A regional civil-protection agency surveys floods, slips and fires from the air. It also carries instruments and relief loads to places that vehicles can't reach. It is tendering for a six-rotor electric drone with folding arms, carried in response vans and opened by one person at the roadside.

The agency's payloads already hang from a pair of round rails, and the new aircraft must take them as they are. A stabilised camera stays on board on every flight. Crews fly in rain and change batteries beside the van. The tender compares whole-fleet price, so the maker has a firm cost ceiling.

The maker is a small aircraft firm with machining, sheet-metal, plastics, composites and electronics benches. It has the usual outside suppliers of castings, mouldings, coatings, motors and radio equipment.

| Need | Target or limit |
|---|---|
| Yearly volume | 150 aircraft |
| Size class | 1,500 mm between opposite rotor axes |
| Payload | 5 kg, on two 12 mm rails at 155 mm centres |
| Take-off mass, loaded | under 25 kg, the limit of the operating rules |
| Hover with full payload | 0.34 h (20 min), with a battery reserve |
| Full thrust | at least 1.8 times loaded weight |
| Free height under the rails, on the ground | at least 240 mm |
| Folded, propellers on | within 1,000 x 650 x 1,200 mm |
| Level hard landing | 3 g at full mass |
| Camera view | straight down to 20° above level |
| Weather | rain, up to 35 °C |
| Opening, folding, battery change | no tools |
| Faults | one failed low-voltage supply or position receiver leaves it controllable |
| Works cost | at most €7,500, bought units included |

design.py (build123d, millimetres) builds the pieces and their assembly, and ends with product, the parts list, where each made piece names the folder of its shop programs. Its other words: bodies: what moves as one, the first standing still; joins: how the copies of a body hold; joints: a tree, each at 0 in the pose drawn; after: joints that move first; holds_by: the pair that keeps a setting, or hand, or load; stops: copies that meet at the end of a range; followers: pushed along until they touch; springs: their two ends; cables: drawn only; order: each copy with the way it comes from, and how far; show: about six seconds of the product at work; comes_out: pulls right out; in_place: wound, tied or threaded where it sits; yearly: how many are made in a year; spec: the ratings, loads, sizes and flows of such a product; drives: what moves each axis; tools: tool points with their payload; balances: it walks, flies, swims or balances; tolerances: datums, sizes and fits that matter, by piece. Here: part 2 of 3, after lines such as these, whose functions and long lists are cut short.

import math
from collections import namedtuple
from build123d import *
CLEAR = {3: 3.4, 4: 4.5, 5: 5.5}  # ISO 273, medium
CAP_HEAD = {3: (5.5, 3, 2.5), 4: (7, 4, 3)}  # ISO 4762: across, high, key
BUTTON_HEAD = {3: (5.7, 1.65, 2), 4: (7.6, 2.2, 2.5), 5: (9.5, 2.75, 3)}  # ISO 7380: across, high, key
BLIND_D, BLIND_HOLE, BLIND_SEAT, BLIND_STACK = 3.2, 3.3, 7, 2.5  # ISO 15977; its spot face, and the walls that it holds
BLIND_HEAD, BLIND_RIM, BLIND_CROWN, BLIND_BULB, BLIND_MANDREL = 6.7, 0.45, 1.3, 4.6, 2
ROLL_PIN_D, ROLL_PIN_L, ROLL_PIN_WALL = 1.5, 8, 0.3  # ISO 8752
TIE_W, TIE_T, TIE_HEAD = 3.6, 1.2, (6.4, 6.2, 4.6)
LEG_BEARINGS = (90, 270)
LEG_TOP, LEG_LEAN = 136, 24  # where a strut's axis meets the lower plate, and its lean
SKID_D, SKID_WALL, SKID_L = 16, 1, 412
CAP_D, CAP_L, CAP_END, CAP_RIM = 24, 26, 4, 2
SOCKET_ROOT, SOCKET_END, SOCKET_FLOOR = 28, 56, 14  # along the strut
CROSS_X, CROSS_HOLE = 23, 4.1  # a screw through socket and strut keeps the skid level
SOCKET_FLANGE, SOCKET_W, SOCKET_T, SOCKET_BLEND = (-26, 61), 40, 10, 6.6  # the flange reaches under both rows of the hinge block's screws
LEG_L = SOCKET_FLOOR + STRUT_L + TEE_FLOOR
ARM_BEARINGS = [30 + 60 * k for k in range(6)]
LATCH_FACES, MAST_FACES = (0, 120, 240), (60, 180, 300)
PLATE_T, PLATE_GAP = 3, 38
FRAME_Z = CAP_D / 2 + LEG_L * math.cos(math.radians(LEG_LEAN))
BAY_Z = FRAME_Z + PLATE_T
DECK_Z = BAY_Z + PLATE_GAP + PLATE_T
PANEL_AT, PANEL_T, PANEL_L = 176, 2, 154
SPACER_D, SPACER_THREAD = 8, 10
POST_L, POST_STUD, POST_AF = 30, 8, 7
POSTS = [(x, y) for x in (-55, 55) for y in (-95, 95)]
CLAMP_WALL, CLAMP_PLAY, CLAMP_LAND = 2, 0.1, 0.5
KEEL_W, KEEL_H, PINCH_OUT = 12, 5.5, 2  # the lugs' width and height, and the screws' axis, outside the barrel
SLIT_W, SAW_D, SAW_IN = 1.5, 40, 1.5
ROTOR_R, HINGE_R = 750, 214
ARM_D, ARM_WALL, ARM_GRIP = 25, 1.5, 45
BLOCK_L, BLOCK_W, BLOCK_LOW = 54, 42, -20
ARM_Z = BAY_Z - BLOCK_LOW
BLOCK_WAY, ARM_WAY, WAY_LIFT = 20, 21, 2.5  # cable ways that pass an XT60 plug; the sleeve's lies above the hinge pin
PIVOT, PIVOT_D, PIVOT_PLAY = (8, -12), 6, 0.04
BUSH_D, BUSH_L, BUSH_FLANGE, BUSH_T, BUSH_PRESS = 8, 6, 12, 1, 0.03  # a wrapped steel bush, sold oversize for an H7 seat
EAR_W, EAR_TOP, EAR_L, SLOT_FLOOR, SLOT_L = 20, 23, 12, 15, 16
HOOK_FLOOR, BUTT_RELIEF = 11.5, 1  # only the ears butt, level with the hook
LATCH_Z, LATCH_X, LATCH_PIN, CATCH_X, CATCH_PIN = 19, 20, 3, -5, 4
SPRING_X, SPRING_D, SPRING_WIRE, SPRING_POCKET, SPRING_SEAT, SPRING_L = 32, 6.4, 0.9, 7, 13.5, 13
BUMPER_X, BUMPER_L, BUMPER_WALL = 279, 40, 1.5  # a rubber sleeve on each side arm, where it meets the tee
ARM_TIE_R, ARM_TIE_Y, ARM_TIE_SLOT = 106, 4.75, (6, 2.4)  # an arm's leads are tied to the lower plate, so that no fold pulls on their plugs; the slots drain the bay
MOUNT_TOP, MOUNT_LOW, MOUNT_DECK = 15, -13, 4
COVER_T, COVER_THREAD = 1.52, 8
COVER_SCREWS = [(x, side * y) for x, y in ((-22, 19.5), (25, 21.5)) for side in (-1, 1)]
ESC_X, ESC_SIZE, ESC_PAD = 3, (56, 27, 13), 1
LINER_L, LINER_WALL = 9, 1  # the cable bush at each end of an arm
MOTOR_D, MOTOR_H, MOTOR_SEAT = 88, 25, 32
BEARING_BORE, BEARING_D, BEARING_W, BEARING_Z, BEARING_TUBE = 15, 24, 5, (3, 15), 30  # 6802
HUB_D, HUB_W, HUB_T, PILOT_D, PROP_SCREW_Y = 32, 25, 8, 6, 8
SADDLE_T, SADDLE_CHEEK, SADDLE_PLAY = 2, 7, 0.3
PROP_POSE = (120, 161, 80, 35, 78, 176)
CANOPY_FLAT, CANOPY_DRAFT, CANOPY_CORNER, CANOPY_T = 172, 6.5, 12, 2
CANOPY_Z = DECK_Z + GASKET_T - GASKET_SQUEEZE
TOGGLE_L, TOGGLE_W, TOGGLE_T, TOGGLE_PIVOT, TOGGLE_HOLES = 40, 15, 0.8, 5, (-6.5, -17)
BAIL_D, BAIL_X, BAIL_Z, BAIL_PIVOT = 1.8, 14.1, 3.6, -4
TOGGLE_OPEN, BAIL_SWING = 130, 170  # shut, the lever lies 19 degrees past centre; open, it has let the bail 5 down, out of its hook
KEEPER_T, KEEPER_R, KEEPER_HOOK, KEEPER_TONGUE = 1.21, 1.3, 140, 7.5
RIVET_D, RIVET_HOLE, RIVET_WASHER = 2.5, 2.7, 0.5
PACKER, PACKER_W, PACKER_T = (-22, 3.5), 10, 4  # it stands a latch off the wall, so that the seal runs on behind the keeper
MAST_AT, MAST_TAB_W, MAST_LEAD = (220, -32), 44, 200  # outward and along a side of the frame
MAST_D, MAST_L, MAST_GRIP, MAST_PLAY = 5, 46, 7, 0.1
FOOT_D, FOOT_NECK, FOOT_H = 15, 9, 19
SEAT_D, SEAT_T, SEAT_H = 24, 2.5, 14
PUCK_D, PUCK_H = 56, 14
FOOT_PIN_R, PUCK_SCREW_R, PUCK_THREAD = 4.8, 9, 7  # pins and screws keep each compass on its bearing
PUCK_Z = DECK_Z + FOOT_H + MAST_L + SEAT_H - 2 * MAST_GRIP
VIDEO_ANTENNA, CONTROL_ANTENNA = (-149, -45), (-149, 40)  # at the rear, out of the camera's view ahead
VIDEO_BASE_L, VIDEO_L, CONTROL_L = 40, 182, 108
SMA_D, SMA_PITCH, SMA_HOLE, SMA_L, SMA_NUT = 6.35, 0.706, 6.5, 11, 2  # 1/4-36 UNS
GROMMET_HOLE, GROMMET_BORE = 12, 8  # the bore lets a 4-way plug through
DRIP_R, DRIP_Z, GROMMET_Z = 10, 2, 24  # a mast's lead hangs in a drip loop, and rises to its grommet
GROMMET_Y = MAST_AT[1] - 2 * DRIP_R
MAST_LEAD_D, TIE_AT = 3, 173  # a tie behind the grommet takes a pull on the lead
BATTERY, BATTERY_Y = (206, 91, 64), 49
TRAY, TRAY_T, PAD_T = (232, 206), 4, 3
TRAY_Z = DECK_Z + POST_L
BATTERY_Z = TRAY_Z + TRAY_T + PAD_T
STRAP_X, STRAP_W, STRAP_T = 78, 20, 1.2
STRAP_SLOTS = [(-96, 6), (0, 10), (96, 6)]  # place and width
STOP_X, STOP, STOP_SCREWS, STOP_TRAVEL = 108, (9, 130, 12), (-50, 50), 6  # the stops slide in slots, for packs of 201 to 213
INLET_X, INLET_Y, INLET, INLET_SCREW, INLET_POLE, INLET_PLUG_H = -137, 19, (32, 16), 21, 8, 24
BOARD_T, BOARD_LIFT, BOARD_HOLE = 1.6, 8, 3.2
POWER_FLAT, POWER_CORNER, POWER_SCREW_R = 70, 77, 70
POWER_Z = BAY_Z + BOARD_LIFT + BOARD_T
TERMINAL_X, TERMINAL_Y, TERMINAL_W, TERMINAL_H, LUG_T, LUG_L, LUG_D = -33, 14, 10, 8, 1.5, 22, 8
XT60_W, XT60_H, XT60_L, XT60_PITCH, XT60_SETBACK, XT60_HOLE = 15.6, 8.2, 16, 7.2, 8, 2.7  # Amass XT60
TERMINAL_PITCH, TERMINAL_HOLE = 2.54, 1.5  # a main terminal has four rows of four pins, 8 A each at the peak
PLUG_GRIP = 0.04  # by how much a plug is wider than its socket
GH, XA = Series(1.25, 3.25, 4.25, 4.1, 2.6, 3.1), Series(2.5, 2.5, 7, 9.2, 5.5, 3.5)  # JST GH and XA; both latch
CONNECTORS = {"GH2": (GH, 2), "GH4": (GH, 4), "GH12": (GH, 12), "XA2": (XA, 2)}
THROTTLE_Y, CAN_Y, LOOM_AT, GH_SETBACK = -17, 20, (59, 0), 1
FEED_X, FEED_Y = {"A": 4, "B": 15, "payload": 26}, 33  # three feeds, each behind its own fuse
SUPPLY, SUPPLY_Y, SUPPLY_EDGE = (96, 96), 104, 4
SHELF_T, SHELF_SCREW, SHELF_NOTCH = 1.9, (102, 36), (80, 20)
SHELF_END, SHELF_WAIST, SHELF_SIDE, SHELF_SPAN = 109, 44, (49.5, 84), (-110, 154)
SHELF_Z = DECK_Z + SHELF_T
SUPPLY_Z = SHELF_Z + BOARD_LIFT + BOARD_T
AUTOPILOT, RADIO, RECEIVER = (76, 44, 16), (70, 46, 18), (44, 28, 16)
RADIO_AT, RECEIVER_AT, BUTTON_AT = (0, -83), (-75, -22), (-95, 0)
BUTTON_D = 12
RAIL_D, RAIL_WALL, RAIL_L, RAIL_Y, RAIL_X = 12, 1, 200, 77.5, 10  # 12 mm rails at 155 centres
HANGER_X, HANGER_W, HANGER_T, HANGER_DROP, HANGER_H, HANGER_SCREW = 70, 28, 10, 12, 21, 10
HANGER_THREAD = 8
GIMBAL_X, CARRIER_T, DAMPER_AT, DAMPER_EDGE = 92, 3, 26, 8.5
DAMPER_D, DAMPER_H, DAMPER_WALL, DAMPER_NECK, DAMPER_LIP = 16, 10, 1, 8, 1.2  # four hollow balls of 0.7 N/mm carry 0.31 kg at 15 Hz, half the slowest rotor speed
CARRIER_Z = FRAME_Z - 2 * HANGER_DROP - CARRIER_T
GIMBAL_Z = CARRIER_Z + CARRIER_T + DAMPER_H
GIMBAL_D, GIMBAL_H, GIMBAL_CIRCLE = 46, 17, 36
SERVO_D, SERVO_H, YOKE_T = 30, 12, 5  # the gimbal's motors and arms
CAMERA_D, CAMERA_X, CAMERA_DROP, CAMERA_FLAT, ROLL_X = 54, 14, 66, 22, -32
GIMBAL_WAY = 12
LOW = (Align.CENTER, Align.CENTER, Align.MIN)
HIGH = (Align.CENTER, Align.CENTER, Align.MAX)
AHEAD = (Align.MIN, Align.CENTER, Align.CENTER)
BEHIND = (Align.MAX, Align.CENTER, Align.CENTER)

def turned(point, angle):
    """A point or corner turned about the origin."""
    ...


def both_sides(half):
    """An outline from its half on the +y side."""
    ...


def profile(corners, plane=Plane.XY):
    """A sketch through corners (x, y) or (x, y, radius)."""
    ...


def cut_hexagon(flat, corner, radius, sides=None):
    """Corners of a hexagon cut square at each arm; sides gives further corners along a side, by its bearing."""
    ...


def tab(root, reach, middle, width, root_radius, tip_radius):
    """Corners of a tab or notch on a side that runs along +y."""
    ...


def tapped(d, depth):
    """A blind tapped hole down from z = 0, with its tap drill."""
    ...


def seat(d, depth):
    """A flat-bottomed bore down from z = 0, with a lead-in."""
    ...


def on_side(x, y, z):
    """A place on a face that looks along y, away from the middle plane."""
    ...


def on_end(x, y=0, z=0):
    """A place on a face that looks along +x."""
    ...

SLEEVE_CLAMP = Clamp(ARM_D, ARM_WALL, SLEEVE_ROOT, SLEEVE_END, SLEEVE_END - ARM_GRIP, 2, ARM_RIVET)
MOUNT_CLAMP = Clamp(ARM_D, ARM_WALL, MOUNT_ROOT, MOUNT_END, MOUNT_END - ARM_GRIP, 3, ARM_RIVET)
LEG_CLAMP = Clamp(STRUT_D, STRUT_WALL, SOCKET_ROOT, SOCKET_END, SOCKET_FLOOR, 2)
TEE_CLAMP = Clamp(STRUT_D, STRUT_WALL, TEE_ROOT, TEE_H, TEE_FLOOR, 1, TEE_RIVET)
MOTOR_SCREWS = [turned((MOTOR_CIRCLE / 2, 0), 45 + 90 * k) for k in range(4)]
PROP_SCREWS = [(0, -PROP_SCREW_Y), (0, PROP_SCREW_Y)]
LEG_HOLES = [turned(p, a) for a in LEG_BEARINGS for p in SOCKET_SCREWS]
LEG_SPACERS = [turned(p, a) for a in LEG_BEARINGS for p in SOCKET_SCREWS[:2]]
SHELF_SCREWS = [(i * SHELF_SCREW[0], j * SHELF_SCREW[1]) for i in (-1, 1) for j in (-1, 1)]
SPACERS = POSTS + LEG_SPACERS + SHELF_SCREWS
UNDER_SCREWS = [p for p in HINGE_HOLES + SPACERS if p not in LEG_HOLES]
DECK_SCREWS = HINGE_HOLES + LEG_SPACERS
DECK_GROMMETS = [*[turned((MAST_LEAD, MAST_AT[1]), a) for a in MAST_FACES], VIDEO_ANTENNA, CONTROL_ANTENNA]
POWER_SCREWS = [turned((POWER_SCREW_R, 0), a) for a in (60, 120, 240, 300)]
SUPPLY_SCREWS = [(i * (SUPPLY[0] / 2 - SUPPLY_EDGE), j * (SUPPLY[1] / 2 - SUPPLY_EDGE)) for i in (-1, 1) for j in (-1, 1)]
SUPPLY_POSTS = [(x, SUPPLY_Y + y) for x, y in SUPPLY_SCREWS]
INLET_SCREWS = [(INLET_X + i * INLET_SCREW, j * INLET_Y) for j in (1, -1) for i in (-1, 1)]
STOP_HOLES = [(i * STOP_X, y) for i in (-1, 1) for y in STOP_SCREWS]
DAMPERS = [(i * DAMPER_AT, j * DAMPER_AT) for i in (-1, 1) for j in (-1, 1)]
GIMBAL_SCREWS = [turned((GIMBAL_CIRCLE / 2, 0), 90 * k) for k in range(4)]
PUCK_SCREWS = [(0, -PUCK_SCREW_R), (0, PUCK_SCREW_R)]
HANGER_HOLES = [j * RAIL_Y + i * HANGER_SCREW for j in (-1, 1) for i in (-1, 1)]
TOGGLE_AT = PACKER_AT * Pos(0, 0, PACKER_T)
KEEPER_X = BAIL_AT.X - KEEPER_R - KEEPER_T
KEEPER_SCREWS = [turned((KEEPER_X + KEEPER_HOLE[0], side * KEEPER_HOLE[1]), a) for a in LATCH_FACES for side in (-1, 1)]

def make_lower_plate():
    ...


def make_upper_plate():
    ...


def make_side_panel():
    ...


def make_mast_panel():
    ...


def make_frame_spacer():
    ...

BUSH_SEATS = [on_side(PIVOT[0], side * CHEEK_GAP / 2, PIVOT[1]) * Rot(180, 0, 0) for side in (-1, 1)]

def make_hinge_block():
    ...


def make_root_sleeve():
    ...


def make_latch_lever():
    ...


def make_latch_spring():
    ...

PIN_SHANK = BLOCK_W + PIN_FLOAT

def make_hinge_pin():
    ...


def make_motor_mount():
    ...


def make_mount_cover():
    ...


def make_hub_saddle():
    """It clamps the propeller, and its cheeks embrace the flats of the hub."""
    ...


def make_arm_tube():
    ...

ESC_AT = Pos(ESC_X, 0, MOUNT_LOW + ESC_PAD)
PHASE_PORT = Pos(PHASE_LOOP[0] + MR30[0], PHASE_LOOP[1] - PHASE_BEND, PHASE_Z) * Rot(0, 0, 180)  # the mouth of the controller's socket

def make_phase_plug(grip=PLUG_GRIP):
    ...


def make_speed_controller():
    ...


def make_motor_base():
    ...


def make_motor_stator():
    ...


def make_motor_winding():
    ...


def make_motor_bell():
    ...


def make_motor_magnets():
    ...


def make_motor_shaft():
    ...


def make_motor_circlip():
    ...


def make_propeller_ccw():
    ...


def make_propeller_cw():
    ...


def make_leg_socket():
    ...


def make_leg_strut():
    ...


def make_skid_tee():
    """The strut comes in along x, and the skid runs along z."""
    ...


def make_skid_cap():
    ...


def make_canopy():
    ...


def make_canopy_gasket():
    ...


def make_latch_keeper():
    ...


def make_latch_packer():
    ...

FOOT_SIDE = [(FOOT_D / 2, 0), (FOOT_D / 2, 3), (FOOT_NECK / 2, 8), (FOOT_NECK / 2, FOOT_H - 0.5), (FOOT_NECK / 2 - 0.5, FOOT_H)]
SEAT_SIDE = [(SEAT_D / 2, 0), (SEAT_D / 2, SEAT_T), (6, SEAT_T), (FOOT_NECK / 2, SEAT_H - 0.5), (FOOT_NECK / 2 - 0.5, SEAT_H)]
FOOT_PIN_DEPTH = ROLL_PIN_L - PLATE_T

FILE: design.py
def make_mast_foot():
    with BuildPart() as foot:
        revolve(profile([(0, 0), *FOOT_SIDE, (0, FOOT_H)], Plane.XZ))
        Hole(4 / 2)
        with Locations((0, 0, FOOT_H)):
            add(seat(MAST_D + MAST_PLAY, MAST_GRIP), mode=Mode.SUBTRACT)
        with Locations(on_side(0, FOOT_D, FOOT_H - MAST_GRIP / 2)):
            Hole(ROLL_PIN_D / 2, 2 * FOOT_D)
        with Locations((FOOT_PIN_R, 0)):
            Cylinder(ROLL_PIN_D / 2, FOOT_PIN_DEPTH, align=LOW, mode=Mode.SUBTRACT)
    return foot.part


def make_mast_head():
    with BuildPart() as head:
        revolve(profile([(0, 0), *SEAT_SIDE, (0, SEAT_H)], Plane.XZ))
        with Locations((0, 0, SEAT_H)):
            add(seat(MAST_D + MAST_PLAY, MAST_GRIP), mode=Mode.SUBTRACT)
        with Locations(on_side(0, SEAT_D, SEAT_H - MAST_GRIP / 2)):
            Hole(ROLL_PIN_D / 2, 2 * SEAT_D)
        with Locations(*PUCK_SCREWS):
            Hole(CLEAR[3] / 2)
    return head.part


def make_mast():
    with BuildPart() as mast:
        Cylinder(MAST_D / 2, MAST_L, align=LOW)
        with Locations(*[on_side(0, MAST_D, z) for z in (MAST_GRIP / 2, MAST_L - MAST_GRIP / 2)]):
            Hole(ROLL_PIN_D / 2, 2 * MAST_D)
    return mast.part


PUCK_PORT = Pos(MAST_LEAD - MAST_AT[0], 0, 0) * Rot(0, 90, 0)  # its socket faces down, out of the rain


def make_gnss_puck():
    with BuildPart() as puck:
        revolve(profile([(0, 0), (PUCK_D / 2 - 3, 0, 2), (PUCK_D / 2, 5, 2), (PUCK_D / 2, PUCK_H - 3, 3), (PUCK_D / 4, PUCK_H, 40), (0, PUCK_H)], Plane.XZ))
        with Locations(*PUCK_SCREWS):
            Cylinder(3 / 2, PUCK_THREAD, align=LOW, mode=Mode.SUBTRACT)
        with Locations(PUCK_PORT):
            add(make_signal_plug("GH4", 0), mode=Mode.SUBTRACT)
    return puck.part


def make_antenna_socket():
    with BuildPart() as socket:
        with BuildSketch():
            RegularPolygon(4, 6, major_radius=False)
        extrude(amount=3)
        Cylinder(2.2, 10, align=LOW)
        Cylinder(SMA_D / 2, SMA_L, align=HIGH)
    return socket.part


SMA_GRIP = SMA_L - PLATE_T - SMA_NUT - 1


def make_control_antenna():
    with BuildPart() as antenna:
        revolve(profile([(0, 0), (5, 0, 0.5), (5, 22), (4.3, 24), (2.6, CONTROL_L, 2), (0, CONTROL_L)], Plane.XZ))
        Cylinder(SMA_D / 2, SMA_GRIP, align=LOW, mode=Mode.SUBTRACT)
    return antenna.part


def make_video_antenna_base():
    with BuildPart() as base:
        revolve(profile([(0, 0), (6, 0, 0.5), (6, 20), (4.5, 22), (4.5, 27), (5.5, 29), (5.5, VIDEO_BASE_L), (0, VIDEO_BASE_L)], Plane.XZ))
        Cylinder(SMA_D / 2, SMA_GRIP, align=LOW, mode=Mode.SUBTRACT)
    return base.part


def make_video_antenna_rod():
    with BuildPart() as rod:
        revolve(profile([(0, VIDEO_BASE_L), (5, VIDEO_BASE_L), (4.5, VIDEO_L, 3), (0, VIDEO_L)], Plane.XZ))
    return rod.part


# ======================================================================== Batteries

def make_battery_tray():
    with BuildPart() as tray:
        with BuildSketch():
            RectangleRounded(*TRAY, 14)
            for y, width in STRAP_SLOTS:
                with Locations((-STRAP_X, y), (STRAP_X, y)):
                    RectangleRounded(STRAP_W + 6, width, 2.5, mode=Mode.SUBTRACT)
            with Locations(*STOP_HOLES):
                SlotCenterToCenter(STOP_TRAVEL, CLEAR[3], mode=Mode.SUBTRACT)
            with GridLocations(68, 2 * BATTERY_Y, 3, 2):
                RectangleRounded(46, 50, 8, mode=Mode.SUBTRACT)
        extrude(amount=TRAY_T)
        with Locations(*POSTS):
            Hole(CLEAR[4] / 2)
    return tray.part


def make_pad(length, width, thickness):
    with BuildPart() as pad:
        with BuildSketch():
            RectangleRounded(length, width, 3)
        extrude(amount=thickness)
    return pad.part


def make_battery_pad():
    return make_pad(BATTERY[0] - 6, BATTERY[1] - 11, PAD_T)


def make_autopilot_pad():
    return make_pad(AUTOPILOT[0] - 4, AUTOPILOT[1] - 4, PAD_T)


def make_battery_stop():
    with BuildPart() as stop:
        Box(*STOP, align=LOW)
        chamfer(stop.edges().group_by(Axis.Z)[-1], 1.5)
        with GridLocations(0, 30, 1, 3):
            Box(STOP[0] - 4, 27, STOP[2] - 3, align=LOW, mode=Mode.SUBTRACT)
        with Locations(*[(0, y) for y in STOP_SCREWS]):  # pilots for 2.9 mm tapping screws
            Cylinder(2.3 / 2, STOP[2] - 2, align=LOW, mode=Mode.SUBTRACT)
    return stop.part


def make_battery():
    with BuildPart() as battery:
        Box(*BATTERY, align=LOW)
        fillet(battery.edges(), 4)
    return battery.part


def make_battery_strap():
    with BuildPart() as strap:
        for grow, mode in ((STRAP_T, Mode.ADD), (0, Mode.SUBTRACT)):
            y, low, high = BATTERY[1] / 2 + grow, -PAD_T - TRAY_T - grow, BATTERY[2] + grow
            loop = [(-y, low, 1 + grow), (y, low, 1 + grow), (y, high, 4 + grow), (-y, high, 4 + grow)]
            extrude(profile(loop, Plane.YZ), STRAP_W / 2, both=True, mode=mode)
    return strap.part


INLET_FLANGE, INLET_DEPTH, INLET_NOSE, INLET_KEY = 3, 16, (28, 12, 12), 3


def inlet_nose(grip=0):
    """Two cut corners mark the plus pole, and let the plug in one way only."""
    x, y = INLET_NOSE[0] / 2, (INLET_NOSE[1] + grip) / 2
    return both_sides([(-x, y, 0), (x - INLET_KEY, y, 0), (x, y - INLET_KEY, 0)])


def make_battery_socket():
    with BuildPart() as socket:
        with BuildSketch():
            RectangleRounded(2 * INLET_SCREW + 8, INLET[1] + 4, 4)
            with GridLocations(2 * INLET_SCREW, 0, 2, 1):
                Circle(CLEAR[3] / 2, mode=Mode.SUBTRACT)
        extrude(amount=INLET_FLANGE)
        with BuildSketch():
            RectangleRounded(*INLET, 4)
        extrude(amount=-INLET_DEPTH)
        extrude(profile(inlet_nose(), Plane.XY.offset(INLET_FLANGE)), -INLET_NOSE[2], mode=Mode.SUBTRACT)
    return socket.part


def make_battery_plug():
    with BuildPart() as plug:
        with BuildSketch():
            RectangleRounded(*INLET, 4)
        extrude(amount=INLET_PLUG_H)
        extrude(profile(inlet_nose(PLUG_GRIP)), -INLET_NOSE[2])
    return plug.part


# ======================================================================== Boards, avionics and plugs

POWER_OUTLINE = [turned(corner, 30) for corner in cut_hexagon(POWER_FLAT, POWER_CORNER, 0)]  # a side faces each arm


def make_power_board():
    with BuildPart() as board:
        extrude(profile(POWER_OUTLINE), BOARD_T)
        with Locations(*POWER_SCREWS):
            Hole(BOARD_HOLE / 2)
        with PolarLocations(POWER_FLAT - XT60_SETBACK, 6, ARM_BEARINGS[0]), GridLocations(0, XT60_PITCH, 1, 2):
            Hole(XT60_HOLE / 2)
        with Locations((TERMINAL_X, TERMINAL_Y), (TERMINAL_X, -TERMINAL_Y)), GridLocations(TERMINAL_PITCH, TERMINAL_PITCH, 4, 4):
            Hole(TERMINAL_HOLE / 2)
    return board.part


def make_avionics_shelf():
    """It closes the hatch. The leads of gimbal and button lie in open notches, and the plugs of loom and feeds pass through windows."""
    side, shoulder = SHELF_SIDE
    half = [(side, SHELF_SPAN[0], 6), (side, -shoulder, 6), (SHELF_END, -SHELF_WAIST, 6), *tab(SHELF_END, SHELF_NOTCH[0], 0, SHELF_NOTCH[1], 3, 8),
            (SHELF_END, SHELF_WAIST, 6), (side, shoulder, 6), (side, SHELF_SPAN[1], 6)]
    with BuildPart() as shelf:
        with BuildSketch():
            add(profile(half + [(-x, y, r) for x, y, r in half[::-1]]))
            with Locations(LOOM_AT):
                RectangleRounded(18, 30, 8, mode=Mode.SUBTRACT)
            with Locations((FEED_X["B"], FEED_Y)):
                RectangleRounded(38, 18, 8, mode=Mode.SUBTRACT)
        extrude(amount=SHELF_T)
        with Locations(*SHELF_SCREWS):
            Hole(CLEAR[4] / 2)
        with Locations(*SUPPLY_POSTS):
            Hole(CLEAR[3] / 2)
        with Locations(*LEG_SPACERS[:2]):
            Hole(BUTTON_HEAD[4][0] / 2 + 0.7)
    return shelf.part


def make_supply_board():
    with BuildPart() as board:
        Box(*SUPPLY, BOARD_T, align=LOW)
        with Locations(*SUPPLY_SCREWS):
            Hole(BOARD_HOLE / 2)
    return board.part


def port(x, y, bearing, series=GH):
    """The mouth of a socket on the shelf; its plug leaves along +x."""
    return Pos(x, y, SUPPLY_Z + series.height / 2) * Rot(0, 0, bearing)


SUPPLY_FRONT = SUPPLY_Y - SUPPLY[1] / 2
MASTS = [Rot(0, 0, a) * Pos(*MAST_AT, 0) for a in MAST_FACES]
BOARDS = POWER_BOARD, SUPPLY_BOARD = "Power board-1", "Supply board-1"
PORTS = {  # name: what carries it, its connector, and its mouth
    **{f"throttle {k}": (POWER_BOARD, "GH2", Rot(0, 0, a) * Pos(POWER_FLAT - GH_SETBACK, THROTTLE_Y, POWER_Z + GH.height / 2)) for k, a in enumerate(ARM_BEARINGS, 1)},
    **{f"navigation {k}": (POWER_BOARD, "GH4", Rot(0, 0, a - 30) * Pos(POWER_FLAT - GH_SETBACK, CAN_Y, POWER_Z + GH.height / 2)) for k, a in enumerate(MAST_FACES, 1)},
    "hub": (POWER_BOARD, "GH12", Pos(*LOOM_AT, POWER_Z + GH.length) * Rot(0, -90, 0)),
    **{f"feed {name} out": (POWER_BOARD, "XA2", Pos(x, FEED_Y, POWER_Z + XA.length) * Rot(0, 0, 90) * Rot(0, -90, 0)) for name, x in FEED_X.items()},
    **{f"feed {name} in": (SUPPLY_BOARD, "XA2", port(x, SUPPLY_FRONT, -90, XA)) for name, x in FEED_X.items()},
    "rail A out": (SUPPLY_BOARD, "GH4", port(-31, SUPPLY_FRONT + GH_SETBACK, -90)),
    "rail B out": (SUPPLY_BOARD, "GH4", port(-18, SUPPLY_FRONT + GH_SETBACK, -90)),
    "gimbal power": (SUPPLY_BOARD, "GH2", port(SUPPLY[0] / 2 - GH_SETBACK, SUPPLY_FRONT + 16, 0)),
    "radio power out": (SUPPLY_BOARD, "GH2", port(SUPPLY[0] / 2 - GH_SETBACK, SUPPLY_FRONT + 28, 0)),
    "loom": ("Flight controller-1", "GH12", port(AUTOPILOT[0] / 2, 0, 0)),
    "rail A in": ("Flight controller-1", "GH4", port(-21, AUTOPILOT[1] / 2, 90)),
    "rail B in": ("Flight controller-1", "GH4", port(-8, AUTOPILOT[1] / 2, 90)),
    "telemetry": ("Flight controller-1", "GH4", port(0, -AUTOPILOT[1] / 2, -90)),
    "control in": ("Flight controller-1", "GH4", port(-26, -AUTOPILOT[1] / 2, -90)),
    "arming": ("Flight controller-1", "GH2", port(-AUTOPILOT[0] / 2, 0, 180)),
    "data": ("Video radio-1", "GH4", port(16, RADIO_AT[1] + RADIO[1] / 2, 90)),
    "video": ("Video radio-1", "GH4", port(RADIO[0] / 2, RADIO_AT[1] + 14, 0)),
    "radio power in": ("Video radio-1", "GH2", port(RADIO[0] / 2, RADIO_AT[1] + 1, 0)),
    "control out": ("Control receiver-1", "GH4", port(RECEIVER_AT[0] + 13, RECEIVER_AT[1] - RECEIVER[1] / 2, -90)),
    **{f"receiver {k}": (f"GNSS receiver-{k}", "GH4", mast * Pos(0, 0, PUCK_Z) * PUCK_PORT) for k, mast in enumerate(MASTS, 1)},
}


def make_signal_plug(kind, grip=PLUG_GRIP):
    series, ways = CONNECTORS[kind]
    width = ways * series.pitch + series.ends - 2
    with BuildPart() as plug:
        Box(series.inside, width + grip, series.height - 1.6, align=BEHIND)
        with Locations((0, 0, series.height / 2 - 0.8)):  # the latch, which is also its key
            Box(series.inside, 1.5, 0.8, align=BEHIND)
        Box(series.outside, width + 0.4, series.height - 0.4, align=AHEAD)
    return plug.part


def make_signal_socket(kind):
    series, ways = CONNECTORS[kind]
    with BuildPart() as socket:
        Box(series.length, ways * series.pitch + series.ends, series.height, align=BEHIND)
        add(make_signal_plug(kind, 0), mode=Mode.SUBTRACT)
    return socket.part


UNIT_AT = {"Flight controller": Pos(0, 0, SHELF_Z + PAD_T), "Video radio": Pos(*RADIO_AT, SHELF_Z), "Control receiver": Pos(*RECEIVER_AT, SHELF_Z)}


def make_avionics(name, size, fins=0):
    with BuildPart() as case:
        Box(*size, align=LOW)
        chamfer(case.edges().filter_by(Axis.Z) + case.edges().group_by(Axis.Z)[-1], 0.8)
        if fins:
            with Locations((0, 0, size[2])), GridLocations(5, 0, fins, 1):
                Box(3, size[1], 3, align=HIGH, mode=Mode.SUBTRACT)
        for host, kind, mouth in PORTS.values():
            if host == f"{name}-1":
                with Locations(UNIT_AT[name].inverse() * mouth):
                    add(make_signal_plug(kind, 0), mode=Mode.SUBTRACT)
    return case.part


def make_arm_socket(grip=PLUG_GRIP):
    half = 3.2 + grip / 2
    nose = both_sides([(-6.8, half, 0), (4.8, half, 0), (6.8, 1.2, 0)])  # keyed by two cut corners
    with BuildPart() as socket:
        Box(10, XT60_W, XT60_H, align=BEHIND)
        extrude(profile(nose, Plane.YZ), 7.5)
    return socket.part


def make_arm_plug():
    with BuildPart() as plug:
        Box(XT60_L, XT60_W, XT60_H, align=AHEAD)
        add(make_arm_socket(0), mode=Mode.SUBTRACT)
    return plug.part


def make_power_terminal():
    with BuildPart() as terminal:
        Box(TERMINAL_W, TERMINAL_W, TERMINAL_H, align=LOW)
        Hole(5 / 2)
    return terminal.part


def make_cable_lug():
    with BuildPart() as lug:
        with BuildSketch():
            with Locations((-4, 0)):
                SlotCenterToCenter(8, TERMINAL_W)
            Circle(CLEAR[5] / 2, mode=Mode.SUBTRACT)
        extrude(amount=LUG_T)
        with Locations(on_end(-LUG_L, 0, LUG_D / 2 + 0.3)):
            Cylinder(LUG_D / 2, 13, align=LOW)
    return lug.part


BUTTON_DEPTH, BUTTON_TAB = 23, 2.5


def make_arming_button():
    with BuildPart() as button:
        revolve(profile([(0, 1.8), (4.5, 1.8), (4.5, 1.5), (6.2, 1.5), (7, 0.7), (7, 0), (BUTTON_D / 2, 0), (BUTTON_D / 2, -12), (5, -12), (5, -18), (0, -18)], Plane.XZ))
        with GridLocations(0, 2 * BUTTON_TAB, 1, 2):
            Box(2.2, 0.5, BUTTON_DEPTH, align=HIGH)
    return button.part


# ======================================================================== Payload rails and gimbal

HANGER = [(-HANGER_W / 2, 0, 0.5), (HANGER_W / 2, 0, 0.5), (HANGER_W / 2, HANGER_H, 1.5), (-HANGER_W / 2, HANGER_H, 9)]


def make_rail_clamp():
    """One screw holds it to its plate; the other also draws the slit shut."""
    with BuildPart() as clamp:
        extrude(profile(HANGER), HANGER_T / 2, both=True)
        with Locations((0, HANGER_DROP, HANGER_T / 2)):
            add(seat(RAIL_D + CLAMP_PLAY, HANGER_T), mode=Mode.SUBTRACT)
            Box(HANGER_W, SLIT_W, 2 * HANGER_T, align=AHEAD, mode=Mode.SUBTRACT)
        with Locations(Pos(-HANGER_SCREW, 0, 0) * Rot(90, 0, 0)):
            add(tapped(3, HANGER_THREAD), mode=Mode.SUBTRACT)
        with Locations(Pos(HANGER_SCREW, 0, 0) * Rot(90, 0, 0)):
            CounterBoreHole(3 / 2, CLEAR[3] / 2, HANGER_DROP)
    return clamp.part


def make_gimbal_carrier():
    side = DAMPER_AT + DAMPER_EDGE
    reach = RAIL_Y + HANGER_W / 2 + 2
    with BuildPart() as carrier:
        extrude(profile(both_sides([(-side, side, 8), (-12, side, 8), (-8, reach, 5), (8, reach, 5), (12, side, 8), (side, side, 8)])), CARRIER_T)
        Hole(GIMBAL_D / 2 + 3)
        with Locations(*DAMPERS):
            Hole(DAMPER_NECK / 2)
        with Locations(*[(0, y) for y in HANGER_HOLES]):
            Hole(CLEAR[3] / 2)
    return carrier.part


def make_gimbal_plate():
    side = 2 * (DAMPER_AT + DAMPER_EDGE)
    with BuildPart() as plate:
        with BuildSketch():
            RectangleRounded(side, side, 8)
        extrude(amount=CARRIER_T)
        Hole(GIMBAL_WAY / 2)
        with Locations(*DAMPERS):
            Hole(DAMPER_NECK / 2)
        with Locations(*GIMBAL_SCREWS):
            Hole(CLEAR[3] / 2)
    return plate.part


def make_damper_ball():
    """A thin barrel between the plates, with a neck and a lip through each."""
    neck, belly, seat_z = DAMPER_NECK / 2, DAMPER_D / 2, DAMPER_H / 2
    shoulder, bore, end = neck + 1.5, neck - DAMPER_WALL, seat_z + CARRIER_T + DAMPER_LIP
    with BuildPart() as ball:
        with BuildSketch(Plane.XZ):
            with BuildLine():
                Polyline((bore, seat_z - DAMPER_WALL), (bore, end), (neck, end), (neck + DAMPER_LIP, end - DAMPER_LIP), (neck, end - DAMPER_LIP), (neck, seat_z), (shoulder, seat_z))
                Line((bore, seat_z - DAMPER_WALL), (shoulder - 0.4, seat_z - DAMPER_WALL))
                mirror(about=Plane.XZ)
                ThreePointArc((shoulder, seat_z), (belly, 0), (shoulder, -seat_z))
                ThreePointArc((shoulder - 0.4, seat_z - DAMPER_WALL), (belly - DAMPER_WALL, 0), (shoulder - 0.4, DAMPER_WALL - seat_z))
            make_face()
        revolve()
    return ball.part


def make_gimbal_base():
    with BuildPart() as base:
        Cylinder(GIMBAL_D / 2, GIMBAL_H, align=HIGH)
        fillet(base.edges().sort_by(Axis.Z)[0], 4)
        with Locations(*GIMBAL_SCREWS):
            Cylinder(3 / 2, 6, align=HIGH, mode=Mode.SUBTRACT)
    return base.part


def make_gimbal_stator():
    with BuildPart() as stator:
        Cylinder(SERVO_D / 2, 2.5, align=LOW)
        Cylinder(SERVO_D / 2 - 2.3, SERVO_H - 2, align=LOW)
        with Locations((0, 0, 2.5)), PolarLocations(SERVO_D / 2 - 4, 12):
            Box(6, 1.2, SERVO_H, align=LOW, mode=Mode.SUBTRACT)
        with Locations(Rot(180, 0, 0)):
            CounterBoreHole(4.03, 5.5, 1.5)
    return stator.part


def make_gimbal_rotor():
    r, web = SERVO_D / 2, SERVO_H - 1.9
    with BuildPart() as rotor:  # the leads pass through its hollow shaft
        revolve(profile([(2.5, 0.4), (5, 0.4), (5, 1.45), (4, 1.45), (4, web), (r - 2, web), (r - 2, 3), (r, 3), (r, SERVO_H, 0.8), (2.5, SERVO_H)], Plane.XZ))
    return rotor.part


def make_yoke(reach, drop):
    """A bent arm: one eye lies under z = 0 about the origin, the other faces +x, reach behind and drop below."""
    waist = SERVO_D - 12
    with BuildPart() as yoke:
        extrude(profile([(0, 0), (-reach - YOKE_T, 0, 8 + YOKE_T), (-reach - YOKE_T, -drop), (-reach, -drop), (-reach, -YOKE_T, 8), (0, -YOKE_T)], Plane.XZ), waist / 2, both=True)
        with Locations(Pos(0, 0, 0), on_end(-reach, 0, -drop)):
            Cylinder(SERVO_D / 2, YOKE_T, align=HIGH)
    return yoke.part


def make_gimbal_pan_arm():
    return make_yoke(-ROLL_X, CAMERA_DROP - GIMBAL_H - SERVO_H)


def make_gimbal_roll_arm():
    return make_yoke(CAMERA_FLAT + SERVO_H, CAMERA_X - ROLL_X - SERVO_H)


WINDOW_D, WINDOW_T = 24, 2


def make_camera():
    with BuildPart() as camera:
        Sphere(CAMERA_D / 2, rotation=(0, 0, 180))
        with PolarLocations(CAMERA_FLAT, 3, -90, 270):
            Box(CAMERA_D, CAMERA_D, CAMERA_D, align=AHEAD, mode=Mode.SUBTRACT)
        with Locations(on_end(CAMERA_FLAT)):
            add(seat(WINDOW_D, WINDOW_T + 1), mode=Mode.SUBTRACT)
    return camera.part


def make_camera_window():
    with BuildPart() as window:
        Cylinder(WINDOW_D / 2, WINDOW_T, align=HIGH)
    return window.part


# ======================================================================== Standard parts

def make_tube(d, wall, length):
    with BuildPart() as tube:
        Cylinder(d / 2, length, align=LOW)
        Hole(d / 2 - wall)
    return tube.part


def make_screw(d, length, heads):
    across, high, key = heads[d]
    r, tip = d / 2, 0.12 * d
    with BuildPart() as screw:
        with BuildSketch(Plane.XZ):
            with BuildLine():
                Polyline((0, high), (0, -length), (r - tip, -length), (r, tip - length), (r, 0), (across / 2, 0), (across / 2, 0.15 * high))
                if heads is CAP_HEAD:
                    Polyline((across / 2, 0.15 * high), (across / 2, 0.9 * high), (0.45 * across, high), (0, high))
                else:
                    RadiusArc((across / 2, 0.15 * high), (0.22 * across, high), -0.6 * across)
                    Line((0.22 * across, high), (0, high))
            make_face()
        revolve()
        with BuildSketch(Plane.XY.offset(high)):
            RegularPolygon(key / 2, 6, major_radius=False)
        extrude(amount=-0.58 * high, mode=Mode.SUBTRACT)
    return screw.part


def make_tapping_screw():
    with BuildPart() as screw:
        revolve(profile([(0, -13), (0.3, -13), (1.45, -10.7), (1.45, 0), (2.75, 0), (2.75, 2.4, 1.2), (0, 2.4)], Plane.XZ))
        with Locations((0, 0, 2.4)), PolarLocations(0, 2, 0, 180):
            Box(3, 0.7, 1.3, align=HIGH, mode=Mode.SUBTRACT)
    return screw.part


def make_nut(d, flats, height, collar=0):
    with BuildPart() as nut:
        with BuildSketch():
            RegularPolygon(flats / 2, 6, major_radius=False)
        extrude(amount=height)
        if collar:
            with Locations((0, 0, height)):
                Cone(0.47 * flats, 0.4 * flats, collar, align=LOW)
        Hole(d / 2)
    return nut.part


def make_tray_post():
    with BuildPart() as post:
        with BuildSketch():
            RegularPolygon(POST_AF / 2, 6, major_radius=False)
        extrude(amount=POST_L)
        Cylinder(4 / 2, POST_STUD, align=HIGH)
        with Locations((0, 0, POST_L)):
            Hole(4 / 2, SPACER_THREAD)
    return post.part


def make_dowel(d, length):
    with BuildPart() as dowel:
        Cylinder(d / 2, length, align=LOW)
        chamfer(dowel.edges().filter_by(GeomType.CIRCLE), d / 10)
    return dowel.part


def make_rivet(grip):
    r, head, high = RIVET_D / 2, 0.88 * RIVET_D, 0.6 * RIVET_D
    with BuildPart() as rivet:
        revolve(profile([(0, high), (head, high, 1.45), (head, 0), (r, 0), (r, -grip), (head, -grip), (head, -grip - high, 1.45), (0, -grip - high)], Plane.XZ))
    return rivet.part


BLIND_GRIP = BLIND_STACK + 0.15  # the tube's wall curves in beside the hole


def make_blind_rivet_body():
    r, bore, back, tip = BLIND_D / 2, BLIND_MANDREL / 2, -BLIND_GRIP, (0.54 * BLIND_D, -BLIND_GRIP - BLIND_D)
    with BuildPart() as body:
        with BuildSketch(Plane.XZ):
            with BuildLine():
                Polyline((BLIND_HEAD / 2, BLIND_RIM), (BLIND_HEAD / 2, 0), (r, 0), (r, back))
                Spline((r, back), (BLIND_BULB / 2, back - 0.4 * BLIND_D), tip, tangents=((1, 0), (-0.2, -1)))  # swollen by the mandrel
                Polyline(tip, (bore, tip[1]), (bore, BLIND_CROWN))
                ThreePointArc((bore, BLIND_CROWN), (0.32 * BLIND_HEAD, BLIND_RIM + 0.72 * (BLIND_CROWN - BLIND_RIM)), (BLIND_HEAD / 2, BLIND_RIM))
            make_face()
        revolve()
    return body.part


def make_blind_rivet_mandrel():
    top, end = 0.3 * BLIND_CROWN, -BLIND_GRIP - BLIND_D
    with BuildPart() as mandrel:
        with Locations((0, 0, end)):
            Cylinder(BLIND_MANDREL / 2, top - end, align=LOW)  # broken off inside the head
            Cylinder(0.46 * BLIND_D, 0.4 * BLIND_D, align=HIGH)
        fillet(mandrel.edges().group_by(Axis.Z)[0], 0.25 * BLIND_D)
    return mandrel.part


def make_roll_pin():
    with BuildPart() as pin:
        Cylinder(ROLL_PIN_D / 2, ROLL_PIN_L)
        chamfer(pin.edges().filter_by(GeomType.CIRCLE), ROLL_PIN_WALL / 2)
        Hole(ROLL_PIN_D / 2 - ROLL_PIN_WALL)
        Box(ROLL_PIN_D, 0.2, ROLL_PIN_L, align=AHEAD, mode=Mode.SUBTRACT)
    return pin.part


def make_hinge_bush():
    bore, back, low = PIVOT_D / 2, (BUSH_D + BUSH_PRESS) / 2, BUSH_T - BUSH_L
    with BuildPart() as bush:
        revolve(profile([(bore, low), (back - 0.2, low), (back, low + 0.6), (back, 0), (BUSH_FLANGE / 2, 0), (BUSH_FLANGE / 2, BUSH_T), (bore, BUSH_T, 0.9)], Plane.XZ))
    return bush.part


def make_grommet(hole, bore, panel):
    rim, lip = hole / 2 + 2, 2
    with BuildPart() as grommet:
        revolve(profile([(bore / 2, lip, 0.4), (rim, lip, 0.8), (rim, 0, 0.8), (hole / 2, 0), (hole / 2, -panel), (rim, -panel, 0.8), (rim, -panel - lip, 0.8),
                         (bore / 2, -panel - lip, 0.4)], Plane.XZ))
    return grommet.part


def make_cable_tie():
    with BuildPart() as tie:
        Cylinder(MAST_LEAD_D / 2 + TIE_T, TIE_W, align=HIGH)
        Hole(MAST_LEAD_D / 2)
        with Locations((-MAST_LEAD_D / 2 - 0.2, 0)):
            Box(*TIE_HEAD, align=(Align.MAX, Align.CENTER, Align.MAX))
    return tie.part


ARM_LEAD_D = 3.5  # 14 AWG


def make_arm_tie():
    """Over an arm's leads, down through two slots and back under the plate."""
    with BuildPart() as tie:
        for grow, mode in ((TIE_T, Mode.ADD), (0, Mode.SUBTRACT)):
            y, low, high = ARM_TIE_Y + grow, -PLATE_T - grow, ARM_LEAD_D + grow
            extrude(profile([(-y, low, 0.3 + grow), (y, low, 0.3 + grow), (y, high, 1 + grow), (-y, high, 1 + grow)], Plane.YZ), TIE_W / 2, both=True, mode=mode)
        with Locations((0, 0, ARM_LEAD_D)):
            Box(TIE_HEAD[1], TIE_HEAD[0], TIE_HEAD[2], align=LOW)
    return tie.part


TOGGLE_LEVER_W, TOGGLE_CROWN = TOGGLE_W - 2 * BAIL_D - 2, 3.8


def make_toggle_base():
    width, ear = TOGGLE_LEVER_W - 2 * TOGGLE_T - 0.3, TOGGLE_CROWN - TOGGLE_T - 0.3
    with BuildPart() as base:
        with BuildSketch(Plane.XZ):  # the open lever rests on the ears' necks
            Rectangle(2 * (TOGGLE_CROWN - TOGGLE_T) * math.sin(math.radians(TOGGLE_OPEN)), TOGGLE_PIVOT, align=LOW[1:])
            with Locations((0, TOGGLE_PIVOT)):
                Circle(ear)
        extrude(amount=width / 2, both=True)
        Box(TOGGLE_L, width - 2 * TOGGLE_T, TOGGLE_L, mode=Mode.SUBTRACT)
        extrude(profile(both_sides([(-21, width / 2, 2.5), (ear, width / 2, 0)])), TOGGLE_T)
        with Locations(*[(x, 0) for x in TOGGLE_HOLES]):
            Hole(RIVET_HOLE / 2)
        with Locations((-21, 0)):  # the shut lever rests on this tongue
            Box(TOGGLE_T, 2.4, TOGGLE_PIVOT + TOGGLE_CROWN - TOGGLE_T, align=(Align.MIN, Align.CENTER, Align.MIN))
        with Locations((0, 0, TOGGLE_PIVOT)):
            Cylinder(1, TOGGLE_LEVER_W + 1.4, rotation=(90, 0, 0))
    return base.part

def make_toggle_lever():
    top, tail = TOGGLE_PIVOT + TOGGLE_CROWN, BAIL_X + BAIL_D / 2 - TOGGLE_L
    with BuildPart() as lever:
        extrude(profile([(TOGGLE_CROWN, top, 3.6), (-18, top), (-18, top - 1.6), (-5, 1.2, 2), (TOGGLE_CROWN, 1.2, 3.6)], Plane.XZ), TOGGLE_LEVER_W / 2, both=True)
        with Locations((0, 0, top - TOGGLE_T)):
            Box(TOGGLE_L, TOGGLE_LEVER_W - 2 * TOGGLE_T, top, align=HIGH, mode=Mode.SUBTRACT)
        Box(TOGGLE_L, TOGGLE_LEVER_W - 2 * TOGGLE_T, TOGGLE_L, align=AHEAD, mode=Mode.SUBTRACT)
        finger = [(-17, top - TOGGLE_T), (-21, top - TOGGLE_T), (tail, top + TOGGLE_T), (tail, top + 2 * TOGGLE_T), (-21, top), (-17, top)]
        extrude(profile(finger, Plane.XZ), TOGGLE_LEVER_W / 2, both=True)
        with Locations(on_side(0, TOGGLE_W, TOGGLE_PIVOT)):
            Hole(1.05)
        with Locations(on_side(BAIL_PIVOT, TOGGLE_W, BAIL_Z)):
            Hole(BAIL_D / 2 + 0.05)
    return lever.part


def make_toggle_bail():
    side, end = (TOGGLE_W - BAIL_D) / 2, TOGGLE_LEVER_W / 2 - TOGGLE_T
    with BuildPart() as bail:
        with BuildLine(Plane.XY.offset(BAIL_Z)) as wire:
            FilletPolyline((BAIL_PIVOT, -end), (BAIL_PIVOT, -side), (BAIL_X, -side), (BAIL_X, side), (BAIL_PIVOT, side), (BAIL_PIVOT, end), radius=1.5)
        with BuildSketch(Plane.XZ.offset(end)):
            with Locations((BAIL_PIVOT, BAIL_Z)):
                Circle(BAIL_D / 2)
        sweep(path=wire.wire())
    return bail.part


# ======================================================================== Places

FLIP, UP_STRUT = Rot(180, 0, 0), Rot(0, -90, 0)
HINGES = [Rot(0, 0, a) * Pos(HINGE_R, 0, ARM_Z) for a in ARM_BEARINGS]
MOUNTS = [Rot(0, 0, a) * Pos(ROTOR_R, 0, ARM_Z) * Rot(0, 0, 180) for a in ARM_BEARINGS]
MOTORS = [mount * Pos(0, 0, MOUNT_TOP) for mount in MOUNTS]
ROTORS = [Pos(motor.position) * Rot(0, 0, pose) for motor, pose in zip(MOTORS, PROP_POSE)]
LEGS = [Rot(0, 0, a) * Pos(LEG_TOP, 0, FRAME_Z) * Rot(0, 90 - LEG_LEAN, 0) for a in LEG_BEARINGS]
TEES = [leg * Pos(LEG_L, 0, 0) * Rot(0, -90, 0) * Rot(0, 0, 90) for leg in LEGS]
SIDE_HINGES = [HINGES[ARM_BEARINGS.index(a)] for a in LEG_BEARINGS]
TOGGLES = [Rot(0, 0, a) * Pos(0, 0, CANOPY_Z) * TOGGLE_AT for a in LATCH_FACES]
PANEL = Pos(PANEL_AT, 0, BAY_Z + PLATE_GAP / 2) * Plane.YZ.location
OUTLETS = [Rot(0, 0, a) * Pos(POWER_FLAT, 0, POWER_Z + XT60_H / 2) for a in ARM_BEARINGS]
TERMINALS = [Pos(TERMINAL_X, side * TERMINAL_Y, POWER_Z) for side in (1, -1)]
INLETS = [Pos(INLET_X, 0, DECK_Z) * Rot(0, 0, a) * Pos(0, INLET_Y, 0) for a in (0, 180)]  # head to tail: the outer poles are linked, which puts the packs in series
PACKS = [Pos(0, side * BATTERY_Y, BATTERY_Z) for side in (1, -1)]
RAIL_CLAMPS = [Pos(x, 0, z) * way * Rot(0, 0, a) * Pos(0, RAIL_Y, 0) * Plane.YZ.location
               for x, z, way in ((-HANGER_X, FRAME_Z, FLIP), (HANGER_X, FRAME_Z, FLIP), (GIMBAL_X, CARRIER_Z + CARRIER_T, Pos())) for a in (0, 180)]
GIMBAL = Pos(GIMBAL_X, 0, GIMBAL_Z)
CAMERA = GIMBAL * Pos(CAMERA_X, 0, -CAMERA_DROP)
SERVOS = [GIMBAL * Pos(0, 0, -GIMBAL_H) * FLIP, GIMBAL * on_end(ROLL_X, 0, -CAMERA_DROP), CAMERA * Pos(0, CAMERA_FLAT + SERVO_H, 0) * Rot(90, 0, 0)]
ANTENNA_Z = FRAME_Z - SMA_NUT - 1


def each(frames, *places):
    return [frame * place for frame in frames for place in places]


def level(points, z, way=Pos()):
    return [Pos(x, y, z) * way for x, y in points]


def pinch(clamp):
    return [on_side(x, KEEL_W / 2, z) for x, z in clamp.screws]


def put(piece, places):
    return [place * piece for place in places]


RIVETS = each(HINGES, SLEEVE_CLAMP.rivet) + each(MOUNTS, MOUNT_CLAMP.rivet) + each(TEES, UP_STRUT * TEE_CLAMP.rivet)

if __name__ == "__main__":
    frame_screw, pinch_screw, short_screw = make_screw(4, 10, BUTTON_HEAD), make_screw(3, 12, CAP_HEAD), make_screw(3, 8, BUTTON_HEAD)
    locknut = make_nut(3, 5.5, 2.4, 1.6)
    plugs = {kind: [mouth for host, each_kind, mouth in PORTS.values() if each_kind == kind] for kind in CONNECTORS}
    sockets = {kind: [mouth for host, each_kind, mouth in PORTS.values() if each_kind == kind and host in BOARDS] for kind in CONNECTORS}
    mast_pins = [Pos(FOOT_PIN_R, 0, DECK_Z + FOOT_PIN_DEPTH - ROLL_PIN_L / 2), *[Pos(0, 0, z) * Rot(90, 0, 0) for z in (DECK_Z + FOOT_H - MAST_GRIP / 2, PUCK_Z - SEAT_H + MAST_GRIP / 2)]]
    assembly = Compound(children=[
        Pos(0, 0, FRAME_Z) * make_lower_plate(),  # Lower plate-1
        Pos(0, 0, DECK_Z - PLATE_T) * make_upper_plate(),  # Upper plate-1
        *put(make_side_panel(), [Rot(0, 0, a) * PANEL for a in LATCH_FACES]),  # Side panel
        *put(make_mast_panel(), [Rot(0, 0, a) * PANEL for a in MAST_FACES]),  # Mast panel
        *put(make_grommet(GROMMET_HOLE, GROMMET_BORE, PANEL_T), [Rot(0, 0, a) * on_end(PANEL_AT + PANEL_T, GROMMET_Y, BAY_Z + GROMMET_Z) for a in MAST_FACES]),  # Panel grommet
        *put(make_cable_tie(), [Rot(0, 0, a) * on_end(TIE_AT, GROMMET_Y, BAY_Z + GROMMET_Z) for a in MAST_FACES]),  # Cable tie
        *put(make_arm_tie(), [Rot(0, 0, a) * Pos(ARM_TIE_R, 0, BAY_Z) for a in ARM_BEARINGS]),  # Arm cable tie
        *put(make_grommet(GROMMET_HOLE, GROMMET_BORE, PLATE_T), [Pos(GIMBAL_X, 0, BAY_Z), *level(DECK_GROMMETS, DECK_Z)]),  # Plate grommet
        *put(make_frame_spacer(), level(SPACERS, BAY_Z)),  # Frame spacer
        *put(frame_screw, level(UNDER_SCREWS, FRAME_Z, FLIP)),  # Floor screw, thread lock
        *put(frame_screw, level(DECK_SCREWS, DECK_Z)),  # Deck screw, thread lock

        *put(make_hinge_block(), HINGES),  # Hinge block
        *put(make_hinge_bush(), each(HINGES, *BUSH_SEATS)),  # Hinge bush
        *put(make_dowel(CATCH_PIN, EAR_W), each(HINGES, on_side(CATCH_X, EAR_W / 2, LATCH_Z) * FLIP)),  # Catch pin
        *put(make_hinge_pin(), each(HINGES, on_side(PIVOT[0], BLOCK_W / 2, PIVOT[1]) * FLIP)),  # Hinge pin
        *put(make_tube(10, 2.35, 1), each(HINGES, on_side(PIVOT[0], BLOCK_W / 2 - PIN_SHANK, PIVOT[1]))),  # Hinge washer
        *put(make_nut(5, 8, 4.7, 1.5), each(HINGES, on_side(PIVOT[0], BLOCK_W / 2 - PIN_SHANK - 1, PIVOT[1]))),  # Hinge locknut
        *put(make_root_sleeve(), HINGES),  # Root sleeve
        *put(make_latch_lever(), HINGES),  # Latch lever
        *put(make_dowel(LATCH_PIN, EAR_W), each(HINGES, on_side(LATCH_X, EAR_W / 2, LATCH_Z) * FLIP)),  # Latch pin
        *put(make_latch_spring(), each(HINGES, Pos(SPRING_X, 0, SPRING_SEAT))),  # Latch spring
        *put(pinch_screw, each(HINGES, *pinch(SLEEVE_CLAMP))),  # Sleeve screw, thread lock
        *put(make_arm_tube(), each(HINGES, on_end(SLEEVE_CLAMP.floor))),  # Arm tube
        *put(make_blind_rivet_body(), RIVETS),  # Blind rivet body
        *put(make_blind_rivet_mandrel(), RIVETS),  # Blind rivet mandrel
        *put(make_tube(ARM_D + 2 * BUMPER_WALL, BUMPER_WALL, BUMPER_L), each(SIDE_HINGES, on_end(BUMPER_X))),  # Arm bumper

        *put(make_motor_mount(), MOUNTS),  # Motor mount
        *put(pinch_screw, each(MOUNTS, *pinch(MOUNT_CLAMP))),  # Mount screw, thread lock
        *put(make_tube(ARM_WAY, LINER_WALL, LINER_L), each(MOUNTS, on_end(MOUNT_CLAMP.floor - LINER_L)) + each(HINGES, on_end(BUTT_RELIEF, 0, WAY_LIFT))),  # Cable bush
        *put(make_mount_cover(), each(MOUNTS, Pos(0, 0, MOUNT_LOW - COVER_T))),  # Mount cover
        *put(short_screw, each(MOUNTS, *level(COVER_SCREWS, MOUNT_LOW - COVER_T, FLIP))),  # Cover screw, thread lock
        *put(make_pad(*ESC_SIZE[:2], ESC_PAD), each(MOUNTS, Pos(ESC_X, 0, MOUNT_LOW))),  # Thermal pad
        *put(make_speed_controller(), each(MOUNTS, ESC_AT)),  # Speed controller
        *put(make_phase_plug(), each(MOUNTS, PHASE_PORT)),  # Phase plug
        *put(make_screw(4, 10, CAP_HEAD), each(MOTORS, *level(MOTOR_SCREWS, -MOUNT_DECK, FLIP))),  # Motor screw, thread lock
        *put(make_motor_base(), MOTORS),  # Motor base
        *put(make_motor_stator(), MOTORS),  # Motor stator
        *put(make_motor_winding(), MOTORS),  # Motor winding
        *put(make_tube(BEARING_D, 2.9, BEARING_W), each(MOTORS, *[Pos(0, 0, z) for z in BEARING_Z])),  # Motor bearing outer ring
        *put(make_tube(BEARING_BORE + 3, 1.5, BEARING_W), each(ROTORS, *[Pos(0, 0, z) for z in BEARING_Z])),  # Motor bearing inner ring
        *put(make_motor_shaft(), ROTORS),  # Motor shaft
        *put(make_motor_circlip(), each(ROTORS, Pos(0, 0, BEARING_Z[0] - 1))),  # Motor circlip
        *put(make_motor_bell(), ROTORS),  # Motor bell
        *put(make_motor_magnets(), ROTORS),  # Motor rotor magnets
        *put(make_propeller_ccw(), each(ROTORS[0::2], Pos(0, 0, MOTOR_SEAT))),  # Propeller CCW
        *put(make_propeller_cw(), each(ROTORS[1::2], Pos(0, 0, MOTOR_SEAT))),  # Propeller CW
        *put(make_hub_saddle(), each(ROTORS, Pos(0, 0, MOTOR_SEAT + HUB_T))),  # Hub saddle
        *put(make_screw(4, 16, BUTTON_HEAD), each(ROTORS, *level(PROP_SCREWS, MOTOR_SEAT + HUB_T + SADDLE_T))),  # Hub screw, thread lock

        *put(make_leg_socket(), LEGS),  # Leg socket
        *put(make_screw(4, 20, CAP_HEAD), level(LEG_HOLES, FRAME_Z - SOCKET_T, FLIP)),  # Leg screw, thread lock
        *put(pinch_screw, each(LEGS, *pinch(LEG_CLAMP))),  # Strut screw, thread lock
        *put(make_leg_strut(), each(LEGS, on_end(SOCKET_FLOOR))),  # Leg strut
        *put(make_screw(4, 35, CAP_HEAD), each(LEGS, on_side(CROSS_X, LEG_CLAMP.square, 0))),  # Cross screw
        *put(make_nut(4, 7, 3.2, 1.8), each(LEGS, on_side(CROSS_X, -LEG_CLAMP.square, 0))),  # Cross locknut
        *put(make_skid_tee(), each(TEES, UP_STRUT)),  # Skid tee
        *put(pinch_screw, each(each(TEES, UP_STRUT), *pinch(TEE_CLAMP))),  # Tee screw, thread lock
        *put(make_tube(SKID_D, SKID_WALL, SKID_L), each(TEES, on_end(-SKID_L / 2))),  # Skid
        *put(make_skid_cap(), each(TEES, *[Rot(0, 0, a) * on_end(-SKID_L / 2 - CAP_END) for a in (0, 180)])),  # Skid cap

        Pos(0, 0, CANOPY_Z) * make_canopy(),  # Canopy-1
        Pos(0, 0, DECK_Z) * make_canopy_gasket(),  # Canopy gasket-1
        *put(make_toggle_base(), TOGGLES),  # Toggle latch base
        *put(make_toggle_lever(), TOGGLES),  # Toggle latch lever
        *put(make_toggle_bail(), TOGGLES),  # Toggle latch bail
        *put(make_latch_packer(), each(TOGGLES, Pos(0, 0, -PACKER_T))),  # Latch packer
        *put(make_tube(6, 1.65, RIVET_WASHER), each(TOGGLES, *[Pos(x, 0, -PACKER_T - CANOPY_T) * FLIP for x in TOGGLE_HOLES])),  # Rivet washer
        *put(make_rivet(TOGGLE_T + PACKER_T + CANOPY_T + RIVET_WASHER), each(TOGGLES, *[Pos(x, 0, TOGGLE_T) for x in TOGGLE_HOLES])),  # Canopy rivet
        *put(make_latch_keeper(), [Rot(0, 0, a) * Pos(KEEPER_X, 0, DECK_Z) for a in LATCH_FACES]),  # Latch keeper
        *put(make_screw(3, 10, BUTTON_HEAD), level(KEEPER_SCREWS, DECK_Z + KEEPER_T)),  # Keeper screw
        *put(locknut, level(KEEPER_SCREWS, DECK_Z - PLATE_T, FLIP)),  # Keeper locknut
        *put(make_mast_foot(), each(MASTS, Pos(0, 0, DECK_Z))),  # Mast foot
        *put(frame_screw, each(MASTS, Pos(0, 0, DECK_Z - PLATE_T) * FLIP)),  # Mast screw, thread lock
        *put(make_mast(), each(MASTS, Pos(0, 0, DECK_Z + FOOT_H - MAST_GRIP))),  # Mast
        *put(make_mast_head(), each(MASTS, Pos(0, 0, PUCK_Z) * FLIP)),  # Mast head
        *put(make_gnss_puck(), each(MASTS, Pos(0, 0, PUCK_Z))),  # GNSS receiver
        *put(make_roll_pin(), each(MASTS, *mast_pins)),  # Mast pin
        *put(short_screw, each(MASTS, *level(PUCK_SCREWS, PUCK_Z - SEAT_T, FLIP))),  # Receiver screw, nylon patch
        *put(make_antenna_socket(), level([VIDEO_ANTENNA, CONTROL_ANTENNA], BAY_Z)),  # Antenna socket
        *put(make_nut(SMA_D, 8, SMA_NUT), level([VIDEO_ANTENNA, CONTROL_ANTENNA], FRAME_Z, FLIP)),  # Antenna nut
        Pos(*VIDEO_ANTENNA, ANTENNA_Z) * FLIP * make_video_antenna_base(),  # Video antenna base-1
        Pos(*VIDEO_ANTENNA, ANTENNA_Z) * FLIP * make_video_antenna_rod(),  # Video antenna rod-1
        Pos(*CONTROL_ANTENNA, ANTENNA_Z) * FLIP * make_control_antenna(),  # Control antenna-1

        *put(make_tray_post(), level(POSTS, DECK_Z)),  # Tray post
        Pos(0, 0, TRAY_Z) * make_battery_tray(),  # Battery tray-1
        *put(frame_screw, level(POSTS, TRAY_Z + TRAY_T)),  # Tray screw, thread lock
        *put(make_battery_stop(), level([(-STOP_X, 0), (STOP_X, 0)], TRAY_Z + TRAY_T)),  # Battery stop
        *put(make_tapping_screw(), level(STOP_HOLES, TRAY_Z, FLIP)),  # Stop screw
        *put(make_battery_pad(), each(PACKS, Pos(0, 0, -PAD_T))),  # Battery pad
        *put(make_battery(), PACKS),  # Battery
        *put(make_battery_strap(), each(PACKS, Pos(-STRAP_X, 0, 0), Pos(STRAP_X, 0, 0))),  # Battery strap
        *put(make_battery_socket(), INLETS),  # Battery socket
        *put(make_battery_plug(), each(INLETS, Pos(0, 0, INLET_FLANGE))),  # Battery plug
        *put(pinch_screw, level(INLET_SCREWS, DECK_Z + INLET_FLANGE)),  # Inlet screw
        *put(locknut, level(INLET_SCREWS, DECK_Z - PLATE_T, FLIP)),  # Inlet locknut

        Pos(0, 0, POWER_Z - BOARD_T) * make_power_board(),  # Power board-1
        Pos(0, SUPPLY_Y, SUPPLY_Z - BOARD_T) * make_supply_board(),  # Supply board-1
        *put(make_tube(6, 1.5, BOARD_LIFT), level(POWER_SCREWS, BAY_Z) + level(SUPPLY_POSTS, SHELF_Z)),  # Board spacer
        *put(make_screw(3, 6, BUTTON_HEAD), level(POWER_SCREWS, FRAME_Z, FLIP)),  # Spacer screw, thread lock
        *put(make_screw(3, 5, BUTTON_HEAD), level(SUPPLY_POSTS, DECK_Z, FLIP)),  # Post screw, thread lock
        Pos(0, 0, DECK_Z) * make_avionics_shelf(),  # Avionics shelf-1
        *put(frame_screw, level(SHELF_SCREWS, SHELF_Z)),  # Shelf screw, thread lock
        *put(make_screw(3, 6, BUTTON_HEAD), level(POWER_SCREWS, POWER_Z) + level(SUPPLY_POSTS, SUPPLY_Z)),  # Board screw, thread lock
        *put(make_power_terminal(), TERMINALS),  # Power terminal
        *put(make_cable_lug(), each(TERMINALS, Pos(0, 0, TERMINAL_H))),  # Cable lug
        *put(make_screw(5, 8, BUTTON_HEAD), each(TERMINALS, Pos(0, 0, TERMINAL_H + LUG_T))),  # Terminal screw, thread lock
        *put(make_arm_socket(), OUTLETS),  # XT60 socket
        *put(make_arm_plug(), OUTLETS),  # XT60 plug
        *put(make_signal_socket("GH2"), sockets["GH2"]),  # GH2 socket
        *put(make_signal_socket("GH4"), sockets["GH4"]),  # GH4 socket
        *put(make_signal_socket("GH12"), sockets["GH12"]),  # GH12 socket
        *put(make_signal_socket("XA2"), sockets["XA2"]),  # XA2 socket
        *put(make_signal_plug("GH2"), plugs["GH2"]),  # GH2 plug
        *put(make_signal_plug("GH4"), plugs["GH4"]),  # GH4 plug
        *put(make_signal_plug("GH12"), plugs["GH12"]),  # GH12 plug
        *put(make_signal_plug("XA2"), plugs["XA2"]),  # XA2 plug
        Pos(0, 0, SHELF_Z) * make_autopilot_pad(),  # Autopilot pad-1
        UNIT_AT["Flight controller"] * make_avionics("Flight controller", AUTOPILOT),  # Flight controller-1
